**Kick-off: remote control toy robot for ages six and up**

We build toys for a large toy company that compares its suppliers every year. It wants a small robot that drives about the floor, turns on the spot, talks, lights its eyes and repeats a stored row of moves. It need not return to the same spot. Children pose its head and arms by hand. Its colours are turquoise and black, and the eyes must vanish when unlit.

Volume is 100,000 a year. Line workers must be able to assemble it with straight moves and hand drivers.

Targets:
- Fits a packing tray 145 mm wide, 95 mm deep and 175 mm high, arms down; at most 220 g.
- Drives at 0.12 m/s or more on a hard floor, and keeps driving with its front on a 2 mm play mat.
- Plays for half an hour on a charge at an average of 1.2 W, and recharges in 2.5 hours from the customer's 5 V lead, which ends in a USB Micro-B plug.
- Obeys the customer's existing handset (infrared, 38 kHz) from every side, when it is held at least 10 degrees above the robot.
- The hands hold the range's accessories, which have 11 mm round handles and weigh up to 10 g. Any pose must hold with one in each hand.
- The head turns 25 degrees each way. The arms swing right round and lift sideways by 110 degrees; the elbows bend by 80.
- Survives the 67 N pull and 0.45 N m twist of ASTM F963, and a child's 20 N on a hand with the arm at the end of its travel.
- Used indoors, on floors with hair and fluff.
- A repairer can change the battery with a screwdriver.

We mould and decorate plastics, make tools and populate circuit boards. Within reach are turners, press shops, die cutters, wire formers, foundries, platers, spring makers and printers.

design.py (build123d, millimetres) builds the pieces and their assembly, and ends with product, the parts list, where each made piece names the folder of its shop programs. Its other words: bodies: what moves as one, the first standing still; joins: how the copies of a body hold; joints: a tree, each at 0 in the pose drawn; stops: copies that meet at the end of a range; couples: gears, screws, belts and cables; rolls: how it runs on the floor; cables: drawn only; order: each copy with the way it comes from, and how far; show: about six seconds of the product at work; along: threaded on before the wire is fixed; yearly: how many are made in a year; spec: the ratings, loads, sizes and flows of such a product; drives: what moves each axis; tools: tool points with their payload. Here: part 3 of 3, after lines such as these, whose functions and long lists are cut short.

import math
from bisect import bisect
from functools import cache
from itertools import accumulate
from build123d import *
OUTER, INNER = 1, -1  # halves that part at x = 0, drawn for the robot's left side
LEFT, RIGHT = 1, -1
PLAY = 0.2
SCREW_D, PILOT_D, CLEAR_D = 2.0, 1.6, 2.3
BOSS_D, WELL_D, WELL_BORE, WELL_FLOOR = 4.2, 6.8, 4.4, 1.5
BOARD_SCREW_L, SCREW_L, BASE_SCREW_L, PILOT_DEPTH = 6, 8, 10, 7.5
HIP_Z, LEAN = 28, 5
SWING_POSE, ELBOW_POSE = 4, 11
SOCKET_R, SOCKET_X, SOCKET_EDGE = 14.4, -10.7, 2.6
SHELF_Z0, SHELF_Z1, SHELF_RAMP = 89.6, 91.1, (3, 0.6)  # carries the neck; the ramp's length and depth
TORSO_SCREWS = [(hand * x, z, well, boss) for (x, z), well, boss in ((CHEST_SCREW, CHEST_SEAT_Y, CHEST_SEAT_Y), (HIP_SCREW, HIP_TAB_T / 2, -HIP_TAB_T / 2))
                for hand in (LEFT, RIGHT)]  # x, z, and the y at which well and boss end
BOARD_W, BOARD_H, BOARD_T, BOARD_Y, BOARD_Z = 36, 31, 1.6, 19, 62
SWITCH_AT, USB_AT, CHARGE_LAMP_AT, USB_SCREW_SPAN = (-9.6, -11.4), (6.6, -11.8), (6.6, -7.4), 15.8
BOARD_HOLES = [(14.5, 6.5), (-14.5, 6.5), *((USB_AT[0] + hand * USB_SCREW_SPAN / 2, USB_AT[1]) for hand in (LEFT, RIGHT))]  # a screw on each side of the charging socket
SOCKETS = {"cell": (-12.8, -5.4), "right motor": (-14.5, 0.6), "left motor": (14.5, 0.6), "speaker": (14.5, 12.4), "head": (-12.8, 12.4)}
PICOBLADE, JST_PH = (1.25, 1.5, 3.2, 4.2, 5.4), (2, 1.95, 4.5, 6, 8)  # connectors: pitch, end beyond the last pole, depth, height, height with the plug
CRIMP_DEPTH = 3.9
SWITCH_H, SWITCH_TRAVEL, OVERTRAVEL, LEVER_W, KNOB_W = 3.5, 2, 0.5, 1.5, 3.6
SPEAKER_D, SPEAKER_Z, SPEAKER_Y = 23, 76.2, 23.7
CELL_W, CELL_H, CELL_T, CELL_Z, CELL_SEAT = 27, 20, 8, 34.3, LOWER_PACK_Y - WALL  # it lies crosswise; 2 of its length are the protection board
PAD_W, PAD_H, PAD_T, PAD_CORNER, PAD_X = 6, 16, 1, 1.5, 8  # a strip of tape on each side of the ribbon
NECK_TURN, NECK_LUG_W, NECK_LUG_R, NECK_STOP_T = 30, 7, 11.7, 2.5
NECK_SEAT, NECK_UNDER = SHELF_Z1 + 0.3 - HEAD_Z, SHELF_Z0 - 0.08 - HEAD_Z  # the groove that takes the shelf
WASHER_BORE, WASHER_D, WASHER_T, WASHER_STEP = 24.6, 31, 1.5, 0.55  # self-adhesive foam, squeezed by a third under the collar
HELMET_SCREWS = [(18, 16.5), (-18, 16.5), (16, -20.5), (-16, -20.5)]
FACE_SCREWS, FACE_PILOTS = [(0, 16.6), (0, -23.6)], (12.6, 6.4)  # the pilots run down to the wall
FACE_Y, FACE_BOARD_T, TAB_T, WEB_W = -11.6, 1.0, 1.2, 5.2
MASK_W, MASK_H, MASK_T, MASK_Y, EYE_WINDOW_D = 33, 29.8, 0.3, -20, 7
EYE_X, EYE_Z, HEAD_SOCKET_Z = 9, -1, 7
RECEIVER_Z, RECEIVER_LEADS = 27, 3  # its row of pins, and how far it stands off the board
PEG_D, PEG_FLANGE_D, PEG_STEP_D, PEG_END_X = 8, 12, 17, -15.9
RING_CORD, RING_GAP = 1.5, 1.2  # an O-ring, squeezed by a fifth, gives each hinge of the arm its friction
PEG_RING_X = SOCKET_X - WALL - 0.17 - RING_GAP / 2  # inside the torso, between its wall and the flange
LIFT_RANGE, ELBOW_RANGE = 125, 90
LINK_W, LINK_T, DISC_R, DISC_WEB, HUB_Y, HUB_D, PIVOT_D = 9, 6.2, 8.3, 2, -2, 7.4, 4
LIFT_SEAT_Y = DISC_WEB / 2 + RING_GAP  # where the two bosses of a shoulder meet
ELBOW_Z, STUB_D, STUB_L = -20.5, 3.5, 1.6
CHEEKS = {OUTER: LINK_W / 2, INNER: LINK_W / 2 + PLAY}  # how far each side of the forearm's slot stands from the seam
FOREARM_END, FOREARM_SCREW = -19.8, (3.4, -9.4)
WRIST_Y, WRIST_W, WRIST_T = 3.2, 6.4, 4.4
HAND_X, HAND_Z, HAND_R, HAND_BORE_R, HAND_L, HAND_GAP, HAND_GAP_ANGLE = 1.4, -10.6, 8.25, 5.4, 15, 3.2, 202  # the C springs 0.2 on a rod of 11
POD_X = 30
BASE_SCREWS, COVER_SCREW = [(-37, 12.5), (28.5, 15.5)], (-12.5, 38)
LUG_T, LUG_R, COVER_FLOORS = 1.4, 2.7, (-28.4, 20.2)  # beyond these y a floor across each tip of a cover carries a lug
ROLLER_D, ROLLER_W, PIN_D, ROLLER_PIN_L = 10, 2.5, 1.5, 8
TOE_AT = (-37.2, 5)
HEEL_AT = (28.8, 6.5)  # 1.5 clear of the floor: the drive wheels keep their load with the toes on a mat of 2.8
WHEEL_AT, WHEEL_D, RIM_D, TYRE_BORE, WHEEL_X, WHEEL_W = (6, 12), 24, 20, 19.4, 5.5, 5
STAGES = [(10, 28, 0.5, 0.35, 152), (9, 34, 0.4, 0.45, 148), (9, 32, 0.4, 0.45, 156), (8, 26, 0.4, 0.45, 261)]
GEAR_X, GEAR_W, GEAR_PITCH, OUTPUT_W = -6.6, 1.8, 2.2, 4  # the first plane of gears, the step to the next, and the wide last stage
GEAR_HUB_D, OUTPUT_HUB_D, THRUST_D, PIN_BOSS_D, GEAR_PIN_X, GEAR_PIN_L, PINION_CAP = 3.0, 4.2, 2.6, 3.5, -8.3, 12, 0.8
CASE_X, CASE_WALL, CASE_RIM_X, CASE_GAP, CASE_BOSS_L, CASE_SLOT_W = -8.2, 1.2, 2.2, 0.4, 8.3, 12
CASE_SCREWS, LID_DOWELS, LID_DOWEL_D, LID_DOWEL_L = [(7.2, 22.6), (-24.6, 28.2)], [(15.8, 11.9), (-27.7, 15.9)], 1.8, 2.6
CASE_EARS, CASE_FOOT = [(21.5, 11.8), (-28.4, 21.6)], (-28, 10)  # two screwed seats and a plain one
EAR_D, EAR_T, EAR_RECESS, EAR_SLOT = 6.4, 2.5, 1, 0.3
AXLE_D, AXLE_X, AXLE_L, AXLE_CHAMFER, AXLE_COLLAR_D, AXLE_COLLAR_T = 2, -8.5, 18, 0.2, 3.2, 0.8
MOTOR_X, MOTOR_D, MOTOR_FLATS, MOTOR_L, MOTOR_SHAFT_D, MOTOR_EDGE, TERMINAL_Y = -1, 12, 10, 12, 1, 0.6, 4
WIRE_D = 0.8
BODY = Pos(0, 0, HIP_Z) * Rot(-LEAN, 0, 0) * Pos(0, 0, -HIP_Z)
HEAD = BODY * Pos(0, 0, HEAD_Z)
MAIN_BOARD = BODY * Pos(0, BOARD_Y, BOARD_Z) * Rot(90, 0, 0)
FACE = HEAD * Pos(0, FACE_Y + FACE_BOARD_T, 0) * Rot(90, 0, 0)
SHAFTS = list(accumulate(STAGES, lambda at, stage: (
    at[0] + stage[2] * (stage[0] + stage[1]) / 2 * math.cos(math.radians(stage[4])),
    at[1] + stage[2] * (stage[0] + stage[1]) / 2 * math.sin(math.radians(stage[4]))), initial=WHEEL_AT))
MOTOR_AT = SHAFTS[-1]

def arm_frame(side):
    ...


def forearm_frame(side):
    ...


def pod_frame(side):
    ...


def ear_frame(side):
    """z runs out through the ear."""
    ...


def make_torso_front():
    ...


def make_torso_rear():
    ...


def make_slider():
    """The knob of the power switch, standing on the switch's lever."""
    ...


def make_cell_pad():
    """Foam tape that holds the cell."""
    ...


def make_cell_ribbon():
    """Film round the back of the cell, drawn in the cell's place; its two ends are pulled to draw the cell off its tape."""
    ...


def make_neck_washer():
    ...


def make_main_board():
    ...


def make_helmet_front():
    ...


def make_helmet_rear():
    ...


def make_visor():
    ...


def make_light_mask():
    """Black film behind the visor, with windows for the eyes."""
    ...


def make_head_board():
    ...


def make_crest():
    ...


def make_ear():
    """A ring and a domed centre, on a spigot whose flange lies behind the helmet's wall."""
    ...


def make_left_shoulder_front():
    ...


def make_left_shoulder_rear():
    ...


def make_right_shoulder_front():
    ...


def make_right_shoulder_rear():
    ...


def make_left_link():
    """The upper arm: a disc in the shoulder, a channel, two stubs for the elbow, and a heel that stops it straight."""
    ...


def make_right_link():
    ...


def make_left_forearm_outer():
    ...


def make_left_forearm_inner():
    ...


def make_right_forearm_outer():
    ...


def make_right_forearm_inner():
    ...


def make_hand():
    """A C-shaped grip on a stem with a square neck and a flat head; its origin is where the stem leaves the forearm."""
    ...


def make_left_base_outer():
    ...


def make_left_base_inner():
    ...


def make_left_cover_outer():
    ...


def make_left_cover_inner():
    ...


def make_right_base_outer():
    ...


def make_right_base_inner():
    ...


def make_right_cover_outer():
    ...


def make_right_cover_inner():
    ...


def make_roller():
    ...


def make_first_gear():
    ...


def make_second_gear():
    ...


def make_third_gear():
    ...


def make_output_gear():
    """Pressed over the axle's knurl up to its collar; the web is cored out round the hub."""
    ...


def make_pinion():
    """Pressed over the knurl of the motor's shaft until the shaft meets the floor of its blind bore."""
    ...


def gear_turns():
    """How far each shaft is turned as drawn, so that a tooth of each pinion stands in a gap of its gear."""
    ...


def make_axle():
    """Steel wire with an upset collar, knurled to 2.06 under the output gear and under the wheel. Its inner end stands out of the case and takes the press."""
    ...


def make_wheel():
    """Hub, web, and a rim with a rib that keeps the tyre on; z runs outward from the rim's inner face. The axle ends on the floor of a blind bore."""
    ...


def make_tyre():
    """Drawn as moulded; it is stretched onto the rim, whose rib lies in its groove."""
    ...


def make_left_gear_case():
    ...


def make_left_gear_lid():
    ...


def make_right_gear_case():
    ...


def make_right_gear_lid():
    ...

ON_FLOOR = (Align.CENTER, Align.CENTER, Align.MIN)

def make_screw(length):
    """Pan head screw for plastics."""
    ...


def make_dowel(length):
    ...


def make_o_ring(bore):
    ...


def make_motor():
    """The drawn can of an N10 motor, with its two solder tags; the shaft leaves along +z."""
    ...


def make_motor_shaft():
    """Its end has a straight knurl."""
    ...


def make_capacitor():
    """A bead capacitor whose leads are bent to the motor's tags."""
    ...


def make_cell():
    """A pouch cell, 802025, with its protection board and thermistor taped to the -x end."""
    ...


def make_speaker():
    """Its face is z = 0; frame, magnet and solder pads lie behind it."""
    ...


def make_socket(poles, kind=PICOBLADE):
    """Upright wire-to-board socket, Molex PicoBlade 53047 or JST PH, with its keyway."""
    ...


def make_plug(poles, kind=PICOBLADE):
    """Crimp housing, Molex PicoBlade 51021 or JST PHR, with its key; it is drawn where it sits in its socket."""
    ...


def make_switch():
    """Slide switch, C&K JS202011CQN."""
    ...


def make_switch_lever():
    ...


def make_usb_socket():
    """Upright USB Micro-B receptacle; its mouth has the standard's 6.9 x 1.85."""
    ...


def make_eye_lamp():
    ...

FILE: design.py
def make_receiver():
    """Infrared receiver, Vishay Minicast: it stands on three straight leads, and its lens looks along +y."""
    with BuildPart() as receiver:
        with GridLocations(2.54, 0, 3, 1):
            Box(0.5, 0.4, RECEIVER_LEADS, align=ON_FLOOR)
        with Locations((0, 0, RECEIVER_LEADS)):
            Box(5, 2.8, 7, align=ON_FLOOR)
        with Locations((0, 1.4, RECEIVER_LEADS + 4.2)):
            Sphere(2)
    return receiver.part


# ---------------------------------------------------------------- places

SIDES = {"left": LEFT, "right": RIGHT}


def driven(at, way):
    """The place of a screw whose head bears at a point and whose shank points along way."""
    return Location(Plane(origin=at, z_dir=-Vector(way)))


def on_shaft(side, x, at, turn=0.0):
    """A place in a pod whose z runs outward along a shaft."""
    return Location(Plane(origin=(side * (POD_X + x), *at), x_dir=(0, 1, 0), z_dir=(side, 0, 0))) * Rot(0, 0, side * turn)


def in_motor_cup(side):
    return on_shaft(side, MOTOR_X, MOTOR_AT) * Rot(180, 0, 0) * Rot(0, 0, 90 + 90 * side)


def on_board(at):
    return MAIN_BOARD * Pos(*at, BOARD_T)


def behind_board(at, height=0.0):
    return MAIN_BOARD * Pos(*at, -height) * Rot(0, 180, 0)


HEAD_SOCKET = FACE * Pos(0, HEAD_SOCKET_Z, 0) * Rot(0, 180, 0)
SPEAKER = BODY * Pos(0, SPEAKER_Y, SPEAKER_Z) * Rot(90, 0, 0)
CELL = BODY * Pos(0, CELL_SEAT - PAD_T, CELL_Z) * Rot(90, 0, 0)
SWITCH_ON = (SWITCH_AT[0] + SWITCH_TRAVEL / 2, SWITCH_AT[1])
TWO_POLE = ["left motor", "right motor", "speaker"]

if __name__ == "__main__":
    short_screw, screw, long_screw = make_screw(BOARD_SCREW_L), make_screw(SCREW_L), make_screw(BASE_SCREW_L)
    gear_pin, roller_pin, cell_pad = make_dowel(GEAR_PIN_L), make_dowel(ROLLER_PIN_L), make_cell_pad()
    ear, hand, roller, axle, wheel, tyre = make_ear(), make_hand(), make_roller(), make_axle(), make_wheel(), make_tyre()
    output_gear, third_gear, second_gear, first_gear, pinion = make_output_gear(), make_third_gear(), make_second_gear(), make_first_gear(), make_pinion()
    motor, motor_shaft, capacitor, eye_lamp = make_motor(), make_motor_shaft(), make_capacitor(), make_eye_lamp()
    socket, plug, wide_socket, wide_plug = make_socket(2), make_plug(2), make_socket(4), make_plug(4)
    shoulder_ring, lift_ring, elbow_ring = make_o_ring(PEG_D), make_o_ring(PIVOT_D), make_o_ring(STUB_D)
    turns, sides = gear_turns(), (LEFT, RIGHT)
    assembly = Compound(children=[
        BODY * make_torso_rear(),  # Torso rear-1
        BODY * make_torso_front(),  # Torso front-1
        *[BODY * driven((x, y + WELL_FLOOR, z), (0, -1, 0)) * screw for x, z, y, _ in TORSO_SCREWS[:2]],  # Torso screw
        *[BODY * driven((x, y + WELL_FLOOR, z), (0, -1, 0)) * long_screw for x, z, y, _ in TORSO_SCREWS[2:]],  # Hip screw
        SPEAKER * make_speaker(),  # Speaker-1
        *[BODY * Pos(side * PAD_X, CELL_SEAT, CELL_Z) * Rot(90, 0, 0) * cell_pad for side in sides],  # Cell pad
        CELL * make_cell(),  # Cell-1
        CELL * make_cell_ribbon(),  # Cell ribbon-1
        MAIN_BOARD * make_main_board(),  # Main board-1
        *[on_board(at) * short_screw for at in BOARD_HOLES],  # Board screw
        *[on_board(SOCKETS[name]) * socket for name in TWO_POLE],  # Socket
        *[on_board(SOCKETS[name]) * plug for name in TWO_POLE],  # Plug
        on_board(SOCKETS["cell"]) * make_socket(3, JST_PH),  # Cell socket-1
        on_board(SOCKETS["cell"]) * make_plug(3, JST_PH),  # Cell plug-1
        *[place * wide_socket for place in (on_board(SOCKETS["head"]), HEAD_SOCKET)],  # Wide socket
        *[place * wide_plug for place in (on_board(SOCKETS["head"]), HEAD_SOCKET)],  # Wide plug
        behind_board(SWITCH_AT) * make_switch(),  # Power switch-1
        behind_board(SWITCH_ON) * make_switch_lever(),  # Switch lever-1
        behind_board(SWITCH_ON, SWITCH_H + PLAY) * make_slider(),  # Slider-1
        behind_board(USB_AT) * make_usb_socket(),  # Charging socket-1
        HEAD * make_helmet_front(),  # Helmet front-1
        HEAD * make_helmet_rear(),  # Helmet rear-1
        *[HEAD * driven((x, WELL_FLOOR, z), (0, -1, 0)) * screw for x, z in HELMET_SCREWS],  # Helmet screw
        HEAD * make_visor(),  # Visor-1
        HEAD * Pos(0, MASK_Y + MASK_T, 0) * Rot(90, 0, 0) * make_light_mask(),  # Light mask-1
        FACE * make_head_board(),  # Head board-1
        *[FACE * Pos(*at, 0) * Rot(180, 0, 0) * screw for at in FACE_SCREWS],  # Visor screw
        *[FACE * Pos(side * EYE_X, EYE_Z, FACE_BOARD_T) * eye_lamp for side in sides],  # Eye lamp
        FACE * Pos(0, RECEIVER_Z, 0) * Rot(0, 180, 0) * make_receiver(),  # Receiver-1
        HEAD * make_crest(),  # Crest-1
        *[HEAD * ear_frame(side) * ear for side in sides],  # Ear
        HEAD * Pos(0, 0, NECK_SEAT + WASHER_STEP + 0.28 - WASHER_T) * make_neck_washer(),  # Neck washer-1
        arm_frame(LEFT) * make_left_shoulder_front(),  # Left shoulder front-1
        arm_frame(LEFT) * make_left_shoulder_rear(),  # Left shoulder rear-1
        arm_frame(RIGHT) * make_right_shoulder_front(),  # Right shoulder front-1
        arm_frame(RIGHT) * make_right_shoulder_rear(),  # Right shoulder rear-1
        *[arm_frame(side) * driven((0, LIFT_SEAT_Y + WELL_FLOOR, 0), (0, -1, 0)) * screw for side in sides],  # Shoulder screw
        *[arm_frame(side) * Pos(side * PEG_RING_X, 0, 0) * Rot(0, 90, 0) * shoulder_ring for side in sides],  # Shoulder ring
        *[arm_frame(side) * Pos(0, LIFT_SEAT_Y - RING_GAP / 2, 0) * Rot(90, 0, 0) * lift_ring for side in sides],  # Lift ring
        *[arm_frame(side) * Pos(side * (RING_GAP / 2 - CHEEKS[INNER]), 0, ELBOW_Z) * Rot(0, 90, 0) * elbow_ring for side in sides],  # Elbow ring
        arm_frame(LEFT) * make_left_link(),  # Left link-1
        arm_frame(RIGHT) * make_right_link(),  # Right link-1
        forearm_frame(LEFT) * make_left_forearm_outer(),  # Left forearm outer-1
        forearm_frame(LEFT) * make_left_forearm_inner(),  # Left forearm inner-1
        forearm_frame(RIGHT) * make_right_forearm_outer(),  # Right forearm outer-1
        forearm_frame(RIGHT) * make_right_forearm_inner(),  # Right forearm inner-1
        *[forearm_frame(side) * driven((-side * WELL_FLOOR, *FOREARM_SCREW), (side, 0, 0)) * screw for side in sides],  # Forearm screw
        *[forearm_frame(side) * Pos(0, WRIST_Y, FOREARM_END) * Rot(0, 0, 90 - 90 * side) * hand for side in sides],  # Hand
        pod_frame(LEFT) * make_left_base_outer(),  # Left base outer-1
        pod_frame(LEFT) * make_left_base_inner(),  # Left base inner-1
        pod_frame(LEFT) * make_left_cover_outer(),  # Left cover outer-1
        pod_frame(LEFT) * make_left_cover_inner(),  # Left cover inner-1
        pod_frame(RIGHT) * make_right_base_outer(),  # Right base outer-1
        pod_frame(RIGHT) * make_right_base_inner(),  # Right base inner-1
        pod_frame(RIGHT) * make_right_cover_outer(),  # Right cover outer-1
        pod_frame(RIGHT) * make_right_cover_inner(),  # Right cover inner-1
        *[on_shaft(side, -LUG_T - WELL_FLOOR, at) * Rot(180, 0, 0) * long_screw for side in sides for at in BASE_SCREWS],  # Base screw
        *[on_shaft(side, -WELL_FLOOR, COVER_SCREW) * Rot(180, 0, 0) * screw for side in sides],  # Cover screw
        *[on_shaft(side, 0, at) * roller for side in sides for at in (TOE_AT, HEEL_AT)],  # Roller
        *[on_shaft(side, -ROLLER_PIN_L / 2, at) * roller_pin for side in sides for at in (TOE_AT, HEEL_AT)],  # Roller pin
        pod_frame(LEFT) * make_left_gear_case(),  # Left gear case-1
        pod_frame(LEFT) * make_left_gear_lid(),  # Left gear lid-1
        pod_frame(RIGHT) * make_right_gear_case(),  # Right gear case-1
        pod_frame(RIGHT) * make_right_gear_lid(),  # Right gear lid-1
        *[on_shaft(side, CASE_RIM_X + CASE_WALL, at) * screw for side in sides for at in CASE_SCREWS],  # Lid screw
        *[on_shaft(side, CASE_RIM_X - EAR_T, at) * Rot(180, 0, 0) * screw for side in sides for at in CASE_EARS],  # Case screw
        *[on_shaft(side, GEAR_PIN_X, at) * gear_pin for side in sides for at in SHAFTS[1:-1]],  # Gear pin
        *[on_shaft(side, AXLE_X, WHEEL_AT) * axle for side in sides],  # Axle
        *[on_shaft(side, GEAR_X, SHAFTS[0], turns[0]) * output_gear for side in sides],  # Output gear
        *[on_shaft(side, GEAR_X, SHAFTS[1], turns[1]) * third_gear for side in sides],  # Third gear
        *[on_shaft(side, GEAR_X, SHAFTS[2], turns[2]) * second_gear for side in sides],  # Second gear
        *[on_shaft(side, GEAR_X, SHAFTS[3], turns[3]) * first_gear for side in sides],  # First gear
        *[on_shaft(side, GEAR_X + GEAR_PITCH - 0.1, MOTOR_AT, turns[4]) * pinion for side in sides],  # Pinion
        *[in_motor_cup(side) * motor for side in sides],  # Motor
        *[in_motor_cup(side) * motor_shaft for side in sides],  # Motor shaft
        *[in_motor_cup(side) * Pos(0, 0, -MOTOR_L - 0.7) * capacitor for side in sides],  # Capacitor
        *[on_shaft(side, WHEEL_X, WHEEL_AT) * wheel for side in sides],  # Wheel
        *[on_shaft(side, WHEEL_X, WHEEL_AT) * tyre for side in sides],  # Tyre
    ])


# ---------------------------------------------------------------- product

def point(place, *at):
    return [round(v, 3) for v in (place * Pos(*at)).position]


def way(place, *along):
    return [round(v, 5) for v in ((place * Pos(*along)).position - place.position).normalized()]


def made(name, material, finish, **more):
    return {name: {"folder": name.lower().replace(" ", "_"), "material": material, "finish": finish, **more}}


TURQUOISE, BLACK, SMOKE, WHITE = "#2fb9d6 plastic", "#17171a plastic", "#1d1716 plastic", "white plastic"
MOTOR = "N10 brushed motor 3.7 V 15000 rpm 0.6 A stall, knurled shaft"
SWITCH = "slide switch JS202011CQN, 6 V 0.3 A"

pieces = {
    **made("Torso rear", "ABS", BLACK), **made("Torso front", "ABS", BLACK), **made("Slider", "ABS", BLACK),
    **made("Helmet front", "ABS", TURQUOISE), **made("Helmet rear", "ABS", TURQUOISE),
    **made("Visor", "PC", "#101013 plastic"),  # smoked: it passes infrared and the eyes' light
    **made("Crest", "ABS", SMOKE), **made("Ear", "ABS", SMOKE), **made("Hand", "ABS", SMOKE),
    **made("Cell ribbon", "PET", WHITE), **made("Light mask", "PET", "black plastic"), **made("Cell pad", "foam", "dark grey foam"), **made("Neck washer", "foam", "dark grey foam"),
    **made("Main board", "FR4", "green plastic"), **made("Head board", "FR4", "green plastic"),
    **made("Roller", "acetal (POM)", BLACK), **made("Wheel", "ABS", BLACK), **made("Tyre", "TPE", "black rubber"),
    **made("Axle", "cold-heading steel C10C", "nickel"),
    **{key: value for name in ("Pinion", "First gear", "Second gear", "Third gear", "Output gear") for key, value in made(name, "acetal (POM)", WHITE).items()},
    **{f"{name} screw": {"bought": f"TAPPING {SCREW_D:g}x{SCREW_L}"} for name in ("Torso", "Helmet", "Visor", "Shoulder", "Forearm", "Cover", "Lid", "Case")},
    "Board screw": {"bought": f"TAPPING {SCREW_D:g}x{BOARD_SCREW_L}"},
    **{f"{name} screw": {"bought": f"TAPPING {SCREW_D:g}x{BASE_SCREW_L}"} for name in ("Base", "Hip")},
    "Shoulder ring": {"bought": f"ORING {PEG_D}x{RING_CORD}"},
    "Lift ring": {"bought": f"ORING {PIVOT_D}x{RING_CORD}"},
    "Elbow ring": {"bought": f"ORING {STUB_D}x{RING_CORD}"},
    "Gear pin": {"bought": f"ISO2338 {PIN_D}x{GEAR_PIN_L}"},

    "Roller pin": {"bought": f"ISO2338 {PIN_D}x{ROLLER_PIN_L}"},
    "Motor": {"bought": MOTOR, "material": "steel", "finish": "zinc steel", "grams": 4},
    "Motor shaft": {"bought": MOTOR, "material": "steel", "finish": "steel", "grams": 0.1},
    "Capacitor": {"bought": "ceramic capacitor 100 nF 50 V", "finish": "#d9a520 plastic", "grams": 0.1},
    "Cell": {"bought": "lithium polymer pouch cell 802025, 3.7 V 300 mAh, with protection board and 10k NTC thermistor, three leads", "finish": "aluminium", "grams": 7.5},
    "Speaker": {"bought": "mylar speaker 23 mm, 8 ohm 0.5 W", "finish": "zinc steel", "grams": 3.5},
    "Socket": {"bought": "wire-to-board connector, PicoBlade header 53047-0210, 2 poles, 2 A on 28 AWG", "finish": WHITE, "grams": 0.07},
    "Plug": {"bought": "connector, PicoBlade plug 51021-0200 with crimp terminals, 2 poles, 2 A on 28 AWG", "finish": WHITE, "grams": 0.05},
    "Cell socket": {"bought": "wire-to-board connector, JST PH header B3B-PH-K-S, 3 poles, 2 A", "finish": WHITE, "grams": 0.2},
    "Cell plug": {"bought": "connector, JST PH plug PHR-3 with crimp terminals, 3 poles, 2 A", "finish": WHITE, "grams": 0.15},
    "Wide socket": {"bought": "wire-to-board connector, PicoBlade header 53047-0410, 4 poles, 1 A", "finish": WHITE, "grams": 0.12},
    "Wide plug": {"bought": "connector, PicoBlade plug 51021-0400 with crimp terminals, 4 poles, 1 A", "finish": WHITE, "grams": 0.09},
    "Power switch": {"bought": SWITCH, "finish": "zinc steel", "grams": 0.3},
    "Switch lever": {"bought": SWITCH, "finish": "black plastic", "grams": 0.03},
    "Charging socket": {"bought": "USB Micro-B receptacle, upright, 5 V", "finish": "zinc steel", "grams": 0.4},
    "Eye lamp": {"bought": "green LED, 3 mm round, 20 mA", "finish": "#39d353 plastic", "grams": 0.1},
    "Receiver": {"bought": "infrared receiver TSOP38238, 38 kHz", "finish": "black plastic", "grams": 0.3},
}
for title in ("Left", "Right"):
    for name, finish in (("shoulder front", TURQUOISE), ("shoulder rear", TURQUOISE), ("link", SMOKE), ("forearm outer", TURQUOISE), ("forearm inner", TURQUOISE),
                         ("base outer", BLACK), ("base inner", BLACK), ("cover outer", TURQUOISE), ("cover inner", TURQUOISE)):
        pieces.update(made(f"{title} {name}", "ABS", finish))
    for name in ("gear case", "gear lid"):
        pieces.update(made(f"{title} {name}", "acetal (POM)", "#2a5c9a plastic"))


def copies(name, *numbers):
    return [f"{name}-{n}" for n in numbers]


def put(names, frame, along, travel):
    return {"put": [names] if isinstance(names, str) else names, "from": way(frame, *along), "travel": travel}


bodies = {
    "frame": ["Torso rear-1"],
    "head": ["Helmet front-1", "Helmet rear-1", *copies("Helmet screw", 1, 2, 3, 4), "Visor-1", "Light mask-1", "Head board-1", *copies("Visor screw", 1, 2),
             *copies("Eye lamp", 1, 2), "Receiver-1", "Wide socket-2", "Wide plug-2", "Crest-1", *copies("Ear", 1, 2), "Neck washer-1"],
    "slider": ["Switch lever-1", "Slider-1"],
}
joints = [
    {"name": "neck", "type": "hinge", "on": "frame", "moves": "head", "at": point(BODY, 0, 0, SHELF_Z1), "axis": way(BODY, 0, 0, 1),
     "range": [-NECK_TURN, NECK_TURN], "holds_by": ["Neck washer-1", "Torso front-1"]},
    {"name": "power", "type": "slide", "on": "frame", "moves": "slider", "at": point(behind_board(SWITCH_ON), 0, 0, 2), "axis": [1, 0, 0], "range": [-SWITCH_TRAVEL, 0]},
]
stops = [{"joint": "neck", "at": end, "between": ["Helmet rear-1", "Torso rear-1"]} for end in (-NECK_TURN, NECK_TURN)]
stops += [{"joint": "power", "at": end, "between": ["Switch lever-1", "Power switch-1"]} for end in (-SWITCH_TRAVEL, 0)]
joins = [
    ["Speaker-1", "Torso rear-1", "glue"], ["Cell pad-1", "Torso rear-1", "glue"], ["Cell pad-2", "Torso rear-1", "glue"],
    ["Cell-1", "Cell pad-1", "glue"], ["Cell-1", "Cell pad-2", "glue"], ["Cell ribbon-1", "Cell-1", "glue"], ["Light mask-1", "Visor-1", "glue"],
    ["Neck washer-1", "Helmet front-1", "glue"], ["Crest-1", "Helmet front-1", "snap"], ["Crest-1", "Helmet rear-1", "snap"],
    *([name, "Main board-1", "solder"] for name in (*copies("Socket", 1, 2, 3), "Cell socket-1", "Wide socket-1", "Power switch-1", "Charging socket-1")),
    *([name, "Head board-1", "solder"] for name in (*copies("Eye lamp", 1, 2), "Receiver-1", "Wide socket-2")),
    *([f"Plug-{n}", f"Socket-{n}", "press"] for n in (1, 2, 3)), ["Cell plug-1", "Cell socket-1", "press"],
    *([f"Wide plug-{n}", f"Wide socket-{n}", "press"] for n in (1, 2)),
]
couples, drives, tools, wheels, limbs_first = [], [], [], [], []
for n, (name, side) in enumerate(SIDES.items(), 1):
    title, arm, forearm, pod = name.title(), arm_frame(side), forearm_frame(side), pod_frame(side)
    pair, toe, heel = (2 * n - 1, 2 * n), 2 * n - 1, 2 * n
    out, inward = (side, 0, 0), (-side, 0, 0)
    # Arm: all three hinges are set by hand, and each is held by the friction of an O-ring. A hanging arm swings 135 degrees
    # forward and 120 back; to pass the ear and go all round it is lifted first
    bodies[f"{name} shoulder"] = [f"{title} shoulder front-1", f"{title} shoulder rear-1", f"Shoulder screw-{n}", f"Shoulder ring-{n}", f"Lift ring-{n}"]
    bodies[f"{name} upper arm"] = [f"{title} link-1", f"Elbow ring-{n}"]
    bodies[f"{name} forearm"] = [f"{title} forearm outer-1", f"{title} forearm inner-1", f"Forearm screw-{n}", f"Hand-{n}"]
    joints += [
        {"name": f"{name} swing", "type": "hinge", "on": "frame", "moves": f"{name} shoulder", "at": point(arm, side * (SOCKET_X - 1), 0, 0), "axis": way(arm, -1, 0, 0),
         "after": {f"{name} lift": 40}, "holds_by": [f"Shoulder ring-{n}", "Torso front-1"]},
        {"name": f"{name} lift", "type": "hinge", "on": f"{name} shoulder", "moves": f"{name} upper arm", "at": point(arm, 0, 0, 0), "axis": way(arm, 0, -side, 0),
         "range": [0, LIFT_RANGE], "holds_by": [f"Lift ring-{n}", f"{title} link-1"]},
        {"name": f"{name} elbow", "type": "hinge", "on": f"{name} upper arm", "moves": f"{name} forearm", "at": point(forearm, 0, 0, 0), "axis": way(forearm, -1, 0, 0),
         "range": [-ELBOW_POSE, ELBOW_RANGE - ELBOW_POSE], "holds_by": [f"Elbow ring-{n}", f"{title} forearm inner-1"]},
    ]
    stops += [{"joint": f"{name} lift", "at": end, "between": [f"{title} link-1", f"{title} shoulder front-1"]} for end in (0, LIFT_RANGE)]
    stops += [{"joint": f"{name} elbow", "at": end, "between": [f"{title} link-1", f"{title} forearm outer-1"]} for end in (-ELBOW_POSE, ELBOW_RANGE - ELBOW_POSE)]
    tools.append({"on": f"Hand-{n}", "at": point(forearm, side * HAND_X, WRIST_Y, FOREARM_END + HAND_Z), "payload_kg": 0.01})
    # Wheel drive: 122 to 1 in four greased spur stages, 123 rpm and 0.15 m/s. Stalled behind its fuse the motor takes 0.5 A and gives 1 mN m
    train = [("wheel", [f"Output gear-{n}", f"Axle-{n}", f"Wheel-{n}", f"Tyre-{n}"]), ("third gear", [f"Third gear-{n}"]), ("second gear", [f"Second gear-{n}"]),
             ("first gear", [f"First gear-{n}"]), ("rotor", [f"Pinion-{n}", f"Motor shaft-{n}"])]
    for (shaft, members), at in zip([*train, ("toe roller", [f"Roller-{toe}"]), ("heel roller", [f"Roller-{heel}"])], [*SHAFTS, TOE_AT, HEEL_AT]):
        bodies[f"{name} {shaft}"] = members
        joints.append({"name": f"{name} {shaft}", "type": "hinge", "on": "frame", "moves": f"{name} {shaft}", "at": point(pod, 0, *at), "axis": [1, 0, 0]})
    for (slow, gears), (fast, pinions), (small, large, *_) in zip(train, train[1:], STAGES):
        couples.append({"follows": f"{name} {fast}", "drive": f"{name} {slow}", "ratio": -large / small, "between": [pinions[0], gears[0]]})
    drives.append({"joint": f"{name} wheel", "by": [f"Motor-{n}", f"Motor shaft-{n}"], "rated": 0.01, "peak": 0.08, "speed": 735})
    wheels += [[f"{name} wheel", f"Tyre-{n}"], [f"{name} toe roller", f"Roller-{toe}"]]
    # The tyre is stretched over the rim's rib
    joins += [[f"Pinion-{n}", f"Motor shaft-{n}", "press"], [f"Output gear-{n}", f"Axle-{n}", "press"], [f"Wheel-{n}", f"Axle-{n}", "press"],
              [f"Tyre-{n}", f"Wheel-{n}", "press"], [f"Capacitor-{n}", f"Motor-{n}", "solder"], [f"Motor-{n}", f"{title} gear lid-1", "press"],
              *([name, f"{title} gear case-1", "press"] for name in copies("Gear pin", 3 * n - 2, 3 * n - 1, 3 * n))]
    limbs_first += [
        {"group": f"{name} motor", "steps": [{"put": [f"Motor-{n}", f"Motor shaft-{n}"]}, put(f"Pinion-{n}", pod, inward, 8), put(f"Capacitor-{n}", pod, out, 8)]},
        {"group": f"{name} axle", "steps": [{"put": [f"Axle-{n}"]}, put(f"Output gear-{n}", pod, inward, 12)]},
        {"group": f"{name} wheel", "steps": [{"put": [f"Wheel-{n}"]}, put(f"Tyre-{n}", pod, out, 8)]},
        {"group": f"{name} drive", "steps": [
            {"put": [f"{title} gear case-1"]}, put(copies("Gear pin", 3 * n - 2, 3 * n - 1, 3 * n), pod, out, 14), put(f"Second gear-{n}", pod, out, 14),
            put(f"First gear-{n}", pod, out, 14), put(f"Third gear-{n}", pod, out, 14), put(f"@{name} axle", pod, out, 14), put(f"{title} gear lid-1", pod, out, 18),
            put(copies("Lid screw", *pair), pod, out, 16), put(f"@{name} motor", pod, out, 18), put(f"@{name} wheel", pod, out, 14)]},
        # The pod lies on its outer base; every piece and every screw goes in from the inner side
        {"group": f"{name} pod", "steps": [
            {"put": [f"{title} base outer-1"]}, put(f"{title} cover outer-1", pod, inward, 24), put(copies("Roller pin", *pair), pod, inward, 10), put(copies("Roller", *pair), pod, inward, 10),
            put(f"@{name} drive", pod, inward, 24), put(copies("Case screw", *pair), pod, inward, 20), put(f"{title} cover inner-1", pod, inward, 20),
            put(f"{title} base inner-1", pod, inward, 28), put([*copies("Base screw", *pair), f"Cover screw-{n}"], pod, inward, 34)]},
        {"group": f"{name} forearm", "steps": [
            {"put": [f"{title} forearm outer-1"]}, put([f"Hand-{n}", f"{title} link-1"], forearm, inward, 24), put(f"Elbow ring-{n}", forearm, inward, 8),
            put(f"{title} forearm inner-1", forearm, inward, 24), put(f"Forearm screw-{n}", forearm, inward, 18)]},
        # The shoulder ring is stretched over the flange of the peg
        {"group": f"{name} arm", "steps": [
            {"put": [f"{title} shoulder front-1"]}, put(f"@{name} forearm", arm, (0, 1, 0), 24), put(f"Lift ring-{n}", arm, (0, 1, 0), 12),
            put(f"{title} shoulder rear-1", arm, (0, 1, 0), 28), put(f"Shoulder screw-{n}", arm, (0, 1, 0), 20), put(f"Shoulder ring-{n}", arm, inward, 8)]},
    ]

AHEAD, BEHIND = (0, -1, 0), (0, 1, 0)
order = [
    *limbs_first,
    {"group": "head board", "steps": [{"put": ["Head board-1"]}, put(copies("Eye lamp", 1, 2), BODY, AHEAD, 8), put(["Wide socket-2", "Receiver-1"], BODY, BEHIND, 8)]},
    {"group": "visor", "steps": [{"put": ["Visor-1"]}, put("Light mask-1", BODY, BEHIND, 15)]},
    {"group": "head", "steps": [
        {"put": ["Helmet front-1"]}, put("@visor", BODY, BEHIND, 40), put("@head board", BODY, BEHIND, 25), put(copies("Visor screw", 1, 2), BODY, BEHIND, 25),
        put("Wide plug-2", BODY, BEHIND, 15), put(copies("Ear", 1, 2), BODY, BEHIND, 18), put("Helmet rear-1", BODY, BEHIND, 20),
        put(copies("Helmet screw", 1, 2, 3, 4), BODY, BEHIND, 40), put("Crest-1", BODY, (0, 0, 1), 16), put("Neck washer-1", BODY, (0, 0, -1), 8)]},
    {"group": "main board", "steps": [
        {"put": ["Main board-1"]}, put([*copies("Socket", 1, 2, 3), "Cell socket-1", "Wide socket-1"], BODY, AHEAD, 8), put(["Power switch-1", "Switch lever-1"], BODY, BEHIND, 8),
        put("Charging socket-1", BODY, BEHIND, 8), put("Slider-1", BODY, BEHIND, 8)]},
    {"group": "cell", "steps": [{"put": ["Cell-1"]}, put("Cell ribbon-1", BODY, BEHIND, 20)]},
    {"put": ["Torso rear-1"]},
    put("Speaker-1", BODY, AHEAD, 42), put("@main board", BODY, AHEAD, 44), put(copies("Board screw", 1, 2, 3, 4), BODY, AHEAD, 40),
    put(copies("Cell pad", 1, 2), BODY, AHEAD, 20), put("@cell", BODY, AHEAD, 20),
    put("@left pod", BODY, AHEAD, 70), put("@right pod", BODY, AHEAD, 70), put("@head", BODY, AHEAD, 65),
    put([*copies("Plug", 1, 2, 3), "Wide plug-1"], BODY, AHEAD, 32), put("Cell plug-1", BODY, AHEAD, 32),
    put("@left arm", BODY, AHEAD, 70), put("@right arm", BODY, AHEAD, 70),
    put("Torso front-1", BODY, AHEAD, 55), put([*copies("Torso screw", 1, 2), *copies("Hip screw", 1, 2)], BODY, BEHIND, 55),
]


def wire(colour, *stations):
    return {"d": WIRE_D, "finish": f"{colour} plastic", "through": [[body, point(frame, *at), way(frame, *along)] for body, frame, at, along in stations]}


def into(body, socket_place, k, poles=2, kind=PICOBLADE):
    """A wire's way into the k-th pole of a plug, down to its crimp."""
    pitch, *_, top = kind
    return [(body, socket_place, ((k - (poles - 1) / 2) * pitch, 0, z), (0, 0, -1)) for z in (top, top - CRIMP_DEPTH)]


def out_of(body, socket_place, k, poles):
    return [(body, place, at, (0, 0, 1)) for _, place, at, _ in reversed(into(body, socket_place, k, poles))]


# Supply rails
#   VBUS  5 V, 0.2 A, from the charging socket to the charger (BQ21040), which charges the cell in under two hours, and only
#         between 0 and 45 C by the cell's thermistor
#   VBAT  3.7 V, 300 mAh, from the cell through Cell plug-1, which fits no other socket, a resettable fuse of 0.75 A and a
#         transistor (PMN48XP, 4 A); 0.3 A running, 1.1 A with both motors stalled, until their fuses trip
#   3V    3.0 V, 0.05 A, from the regulator, for the controller, the sound memory, the bridges' logic and the head board
# Loads and inputs
#   Left motor, right motor: a DRV8837 bridge each (1.8 A), by two wires through the hip to Plug-1 and Plug-2. Each has a resettable
#         fuse of its own that holds 0.2 A and trips at 0.42 A: a motor takes 0.13 A with its tyre slipping, and 0.5 A stalled
#   Speaker: amplifier PAM8301, by two wires to Plug-3
#   Eye lamps and infrared receiver: the controller's pins, by four wires through the neck from Wide plug-1 to Wide plug-2
#   Stop: the power switch turns that transistor off, which cuts both drives; there are no brakes and no encoders
# The wires are 28 AWG, and each pair has its own colours. Hot melt relieves their soldered ends at the motors and the speaker;
# it is not drawn
cables = []
for k, colour in enumerate(("red", "black", "white")):
    x = SOCKETS["cell"][0] + 1.2 * (k - 1)
    cables.append(wire(colour, ("frame", BODY, (x + 1, CELL_SEAT - PAD_T - CELL_T + 2, CELL_Z + CELL_H / 2), (0, -0.5, 1)),
                       ("frame", BODY, (x + 1, 9, 47), (0, -1, 0.7)), ("frame", BODY, (x, 5, 53), (0, 0, 1)), *into("frame", on_board(SOCKETS["cell"]), k, 3, JST_PH)))
for k in (0, 1):
    apart = k - 0.5
    cables.append(wire(("grey", "white")[k], ("frame", SPEAKER, (5 * apart, 8.8, 2.4), (0, 0, 1)), ("frame", BODY, (5 + 2.4 * apart, 11, 82), (0.5, -0.6, -0.6)),
                       ("frame", BODY, (11 + 1.5 * apart, 7.5, 76 + 1.5 * apart), (0.9, 0, -0.4)), *into("frame", on_board(SOCKETS["speaker"]), k)))
    for (name, side), colours in zip(SIDES.items(), (("orange", "brown"), ("green", "blue"))):
        pod, (y, z) = pod_frame(side), MOTOR_AT
        cables.append(wire(
            colours[k], ("frame", pod, (side * (MOTOR_X + MOTOR_L + 0.7), y + 2 * apart * TERMINAL_Y, z + 0.8), (0, 0, 1)),
            ("frame", pod, (side * 8.5, y + 3 + 4 * apart, 28), (-side * 0.5, 0.5, 0.6)), ("frame", pod, (side * 2, -4 + 1.6 * apart, 32), (-side, 0.5, 0)),
            ("frame", pod, (-side * 9, 1.2 * apart, HIP_Z), (-side, 0, 0)), ("frame", BODY, (side * 12.5, 1.2 * apart, HIP_Z), (-side, 0, 0)),
            ("frame", BODY, (side * 9, 1.2 * apart, HIP_Z + 4), (0, 0, 1)), ("frame", BODY, (side * 14 + 1.25 * apart, 1, 54), (0, 0.2, 1)),
            *into("frame", on_board(SOCKETS[f"{name} motor"]), k)))
for k, colour in enumerate(("black", "red", "yellow", "blue")):
    x = (k - 1.5) * PICOBLADE[0]
    cables.append(wire(colour, *out_of("head", HEAD_SOCKET, 3 - k, 4), ("head", HEAD, (x, 3, -4), (0, 0, -1)), ("head", HEAD, (x, 0, -30), (0, 0, -1)),
                       ("frame", BODY, (x, 0, SHELF_Z0 - 4), (0, 0, -1)), ("frame", BODY, (x - 8, 3, 76), (-0.6, 0.6, -0.4)),
                       *into("frame", on_board(SOCKETS["head"]), k, 4)))

product = {
    "name": "Remote control toy robot",
    "yearly": 100000,
    "pieces": pieces,
    "bodies": bodies,
    "joins": joins,
    "joints": joints,
    "stops": stops,
    "couples": couples,
    "drives": drives,
    "tools": tools,
    "rolls": {"along": [0, -1, 0], "wheels": wheels},
    "cables": cables,
    "order": order,
    "show": [
        {"light": True, "seconds": 0.5},
        {"move": {"roll": 150, "neck": 25, "left elbow": 60, "right elbow": 60}, "seconds": 1.5},
        {"move": {"neck": -25, "left lift": 70, "right lift": 40, "right swing": 90, "left elbow": 0}, "seconds": 1.5},
        {"move": {"roll": 0, "neck": 0, "left lift": 40, "left swing": 120, "right swing": 0, "right lift": 110, "right elbow": 0}, "seconds": 1.5},
        {"move": {"left swing": 0, "left lift": 0, "right lift": 0}, "seconds": 1.2},
    ],
    "spec": {"grams": 180, "size": [130, 85, 160], "volts": 3.7, "watts": 1.2, "run_hours": 0.5,
             # A child's 20 N on an arm at its stops; the pull and the twist are those of the toy standard ASTM F963
             "loads": [{"joint": "left lift", "newtons": 20}, {"joint": "left elbow", "newtons": 20}, {"joint": "neck", "newton_metres": 0.45},
                       {"on": "Hand-1", "newtons": 67, "way": way(forearm_frame(LEFT), 0, 0, -1)},
                       {"on": "Left base inner-1", "newtons": 67, "way": [1, 0, 0], "at": point(pod_frame(LEFT), -10, TOE_AT[0], 18)}]},
}
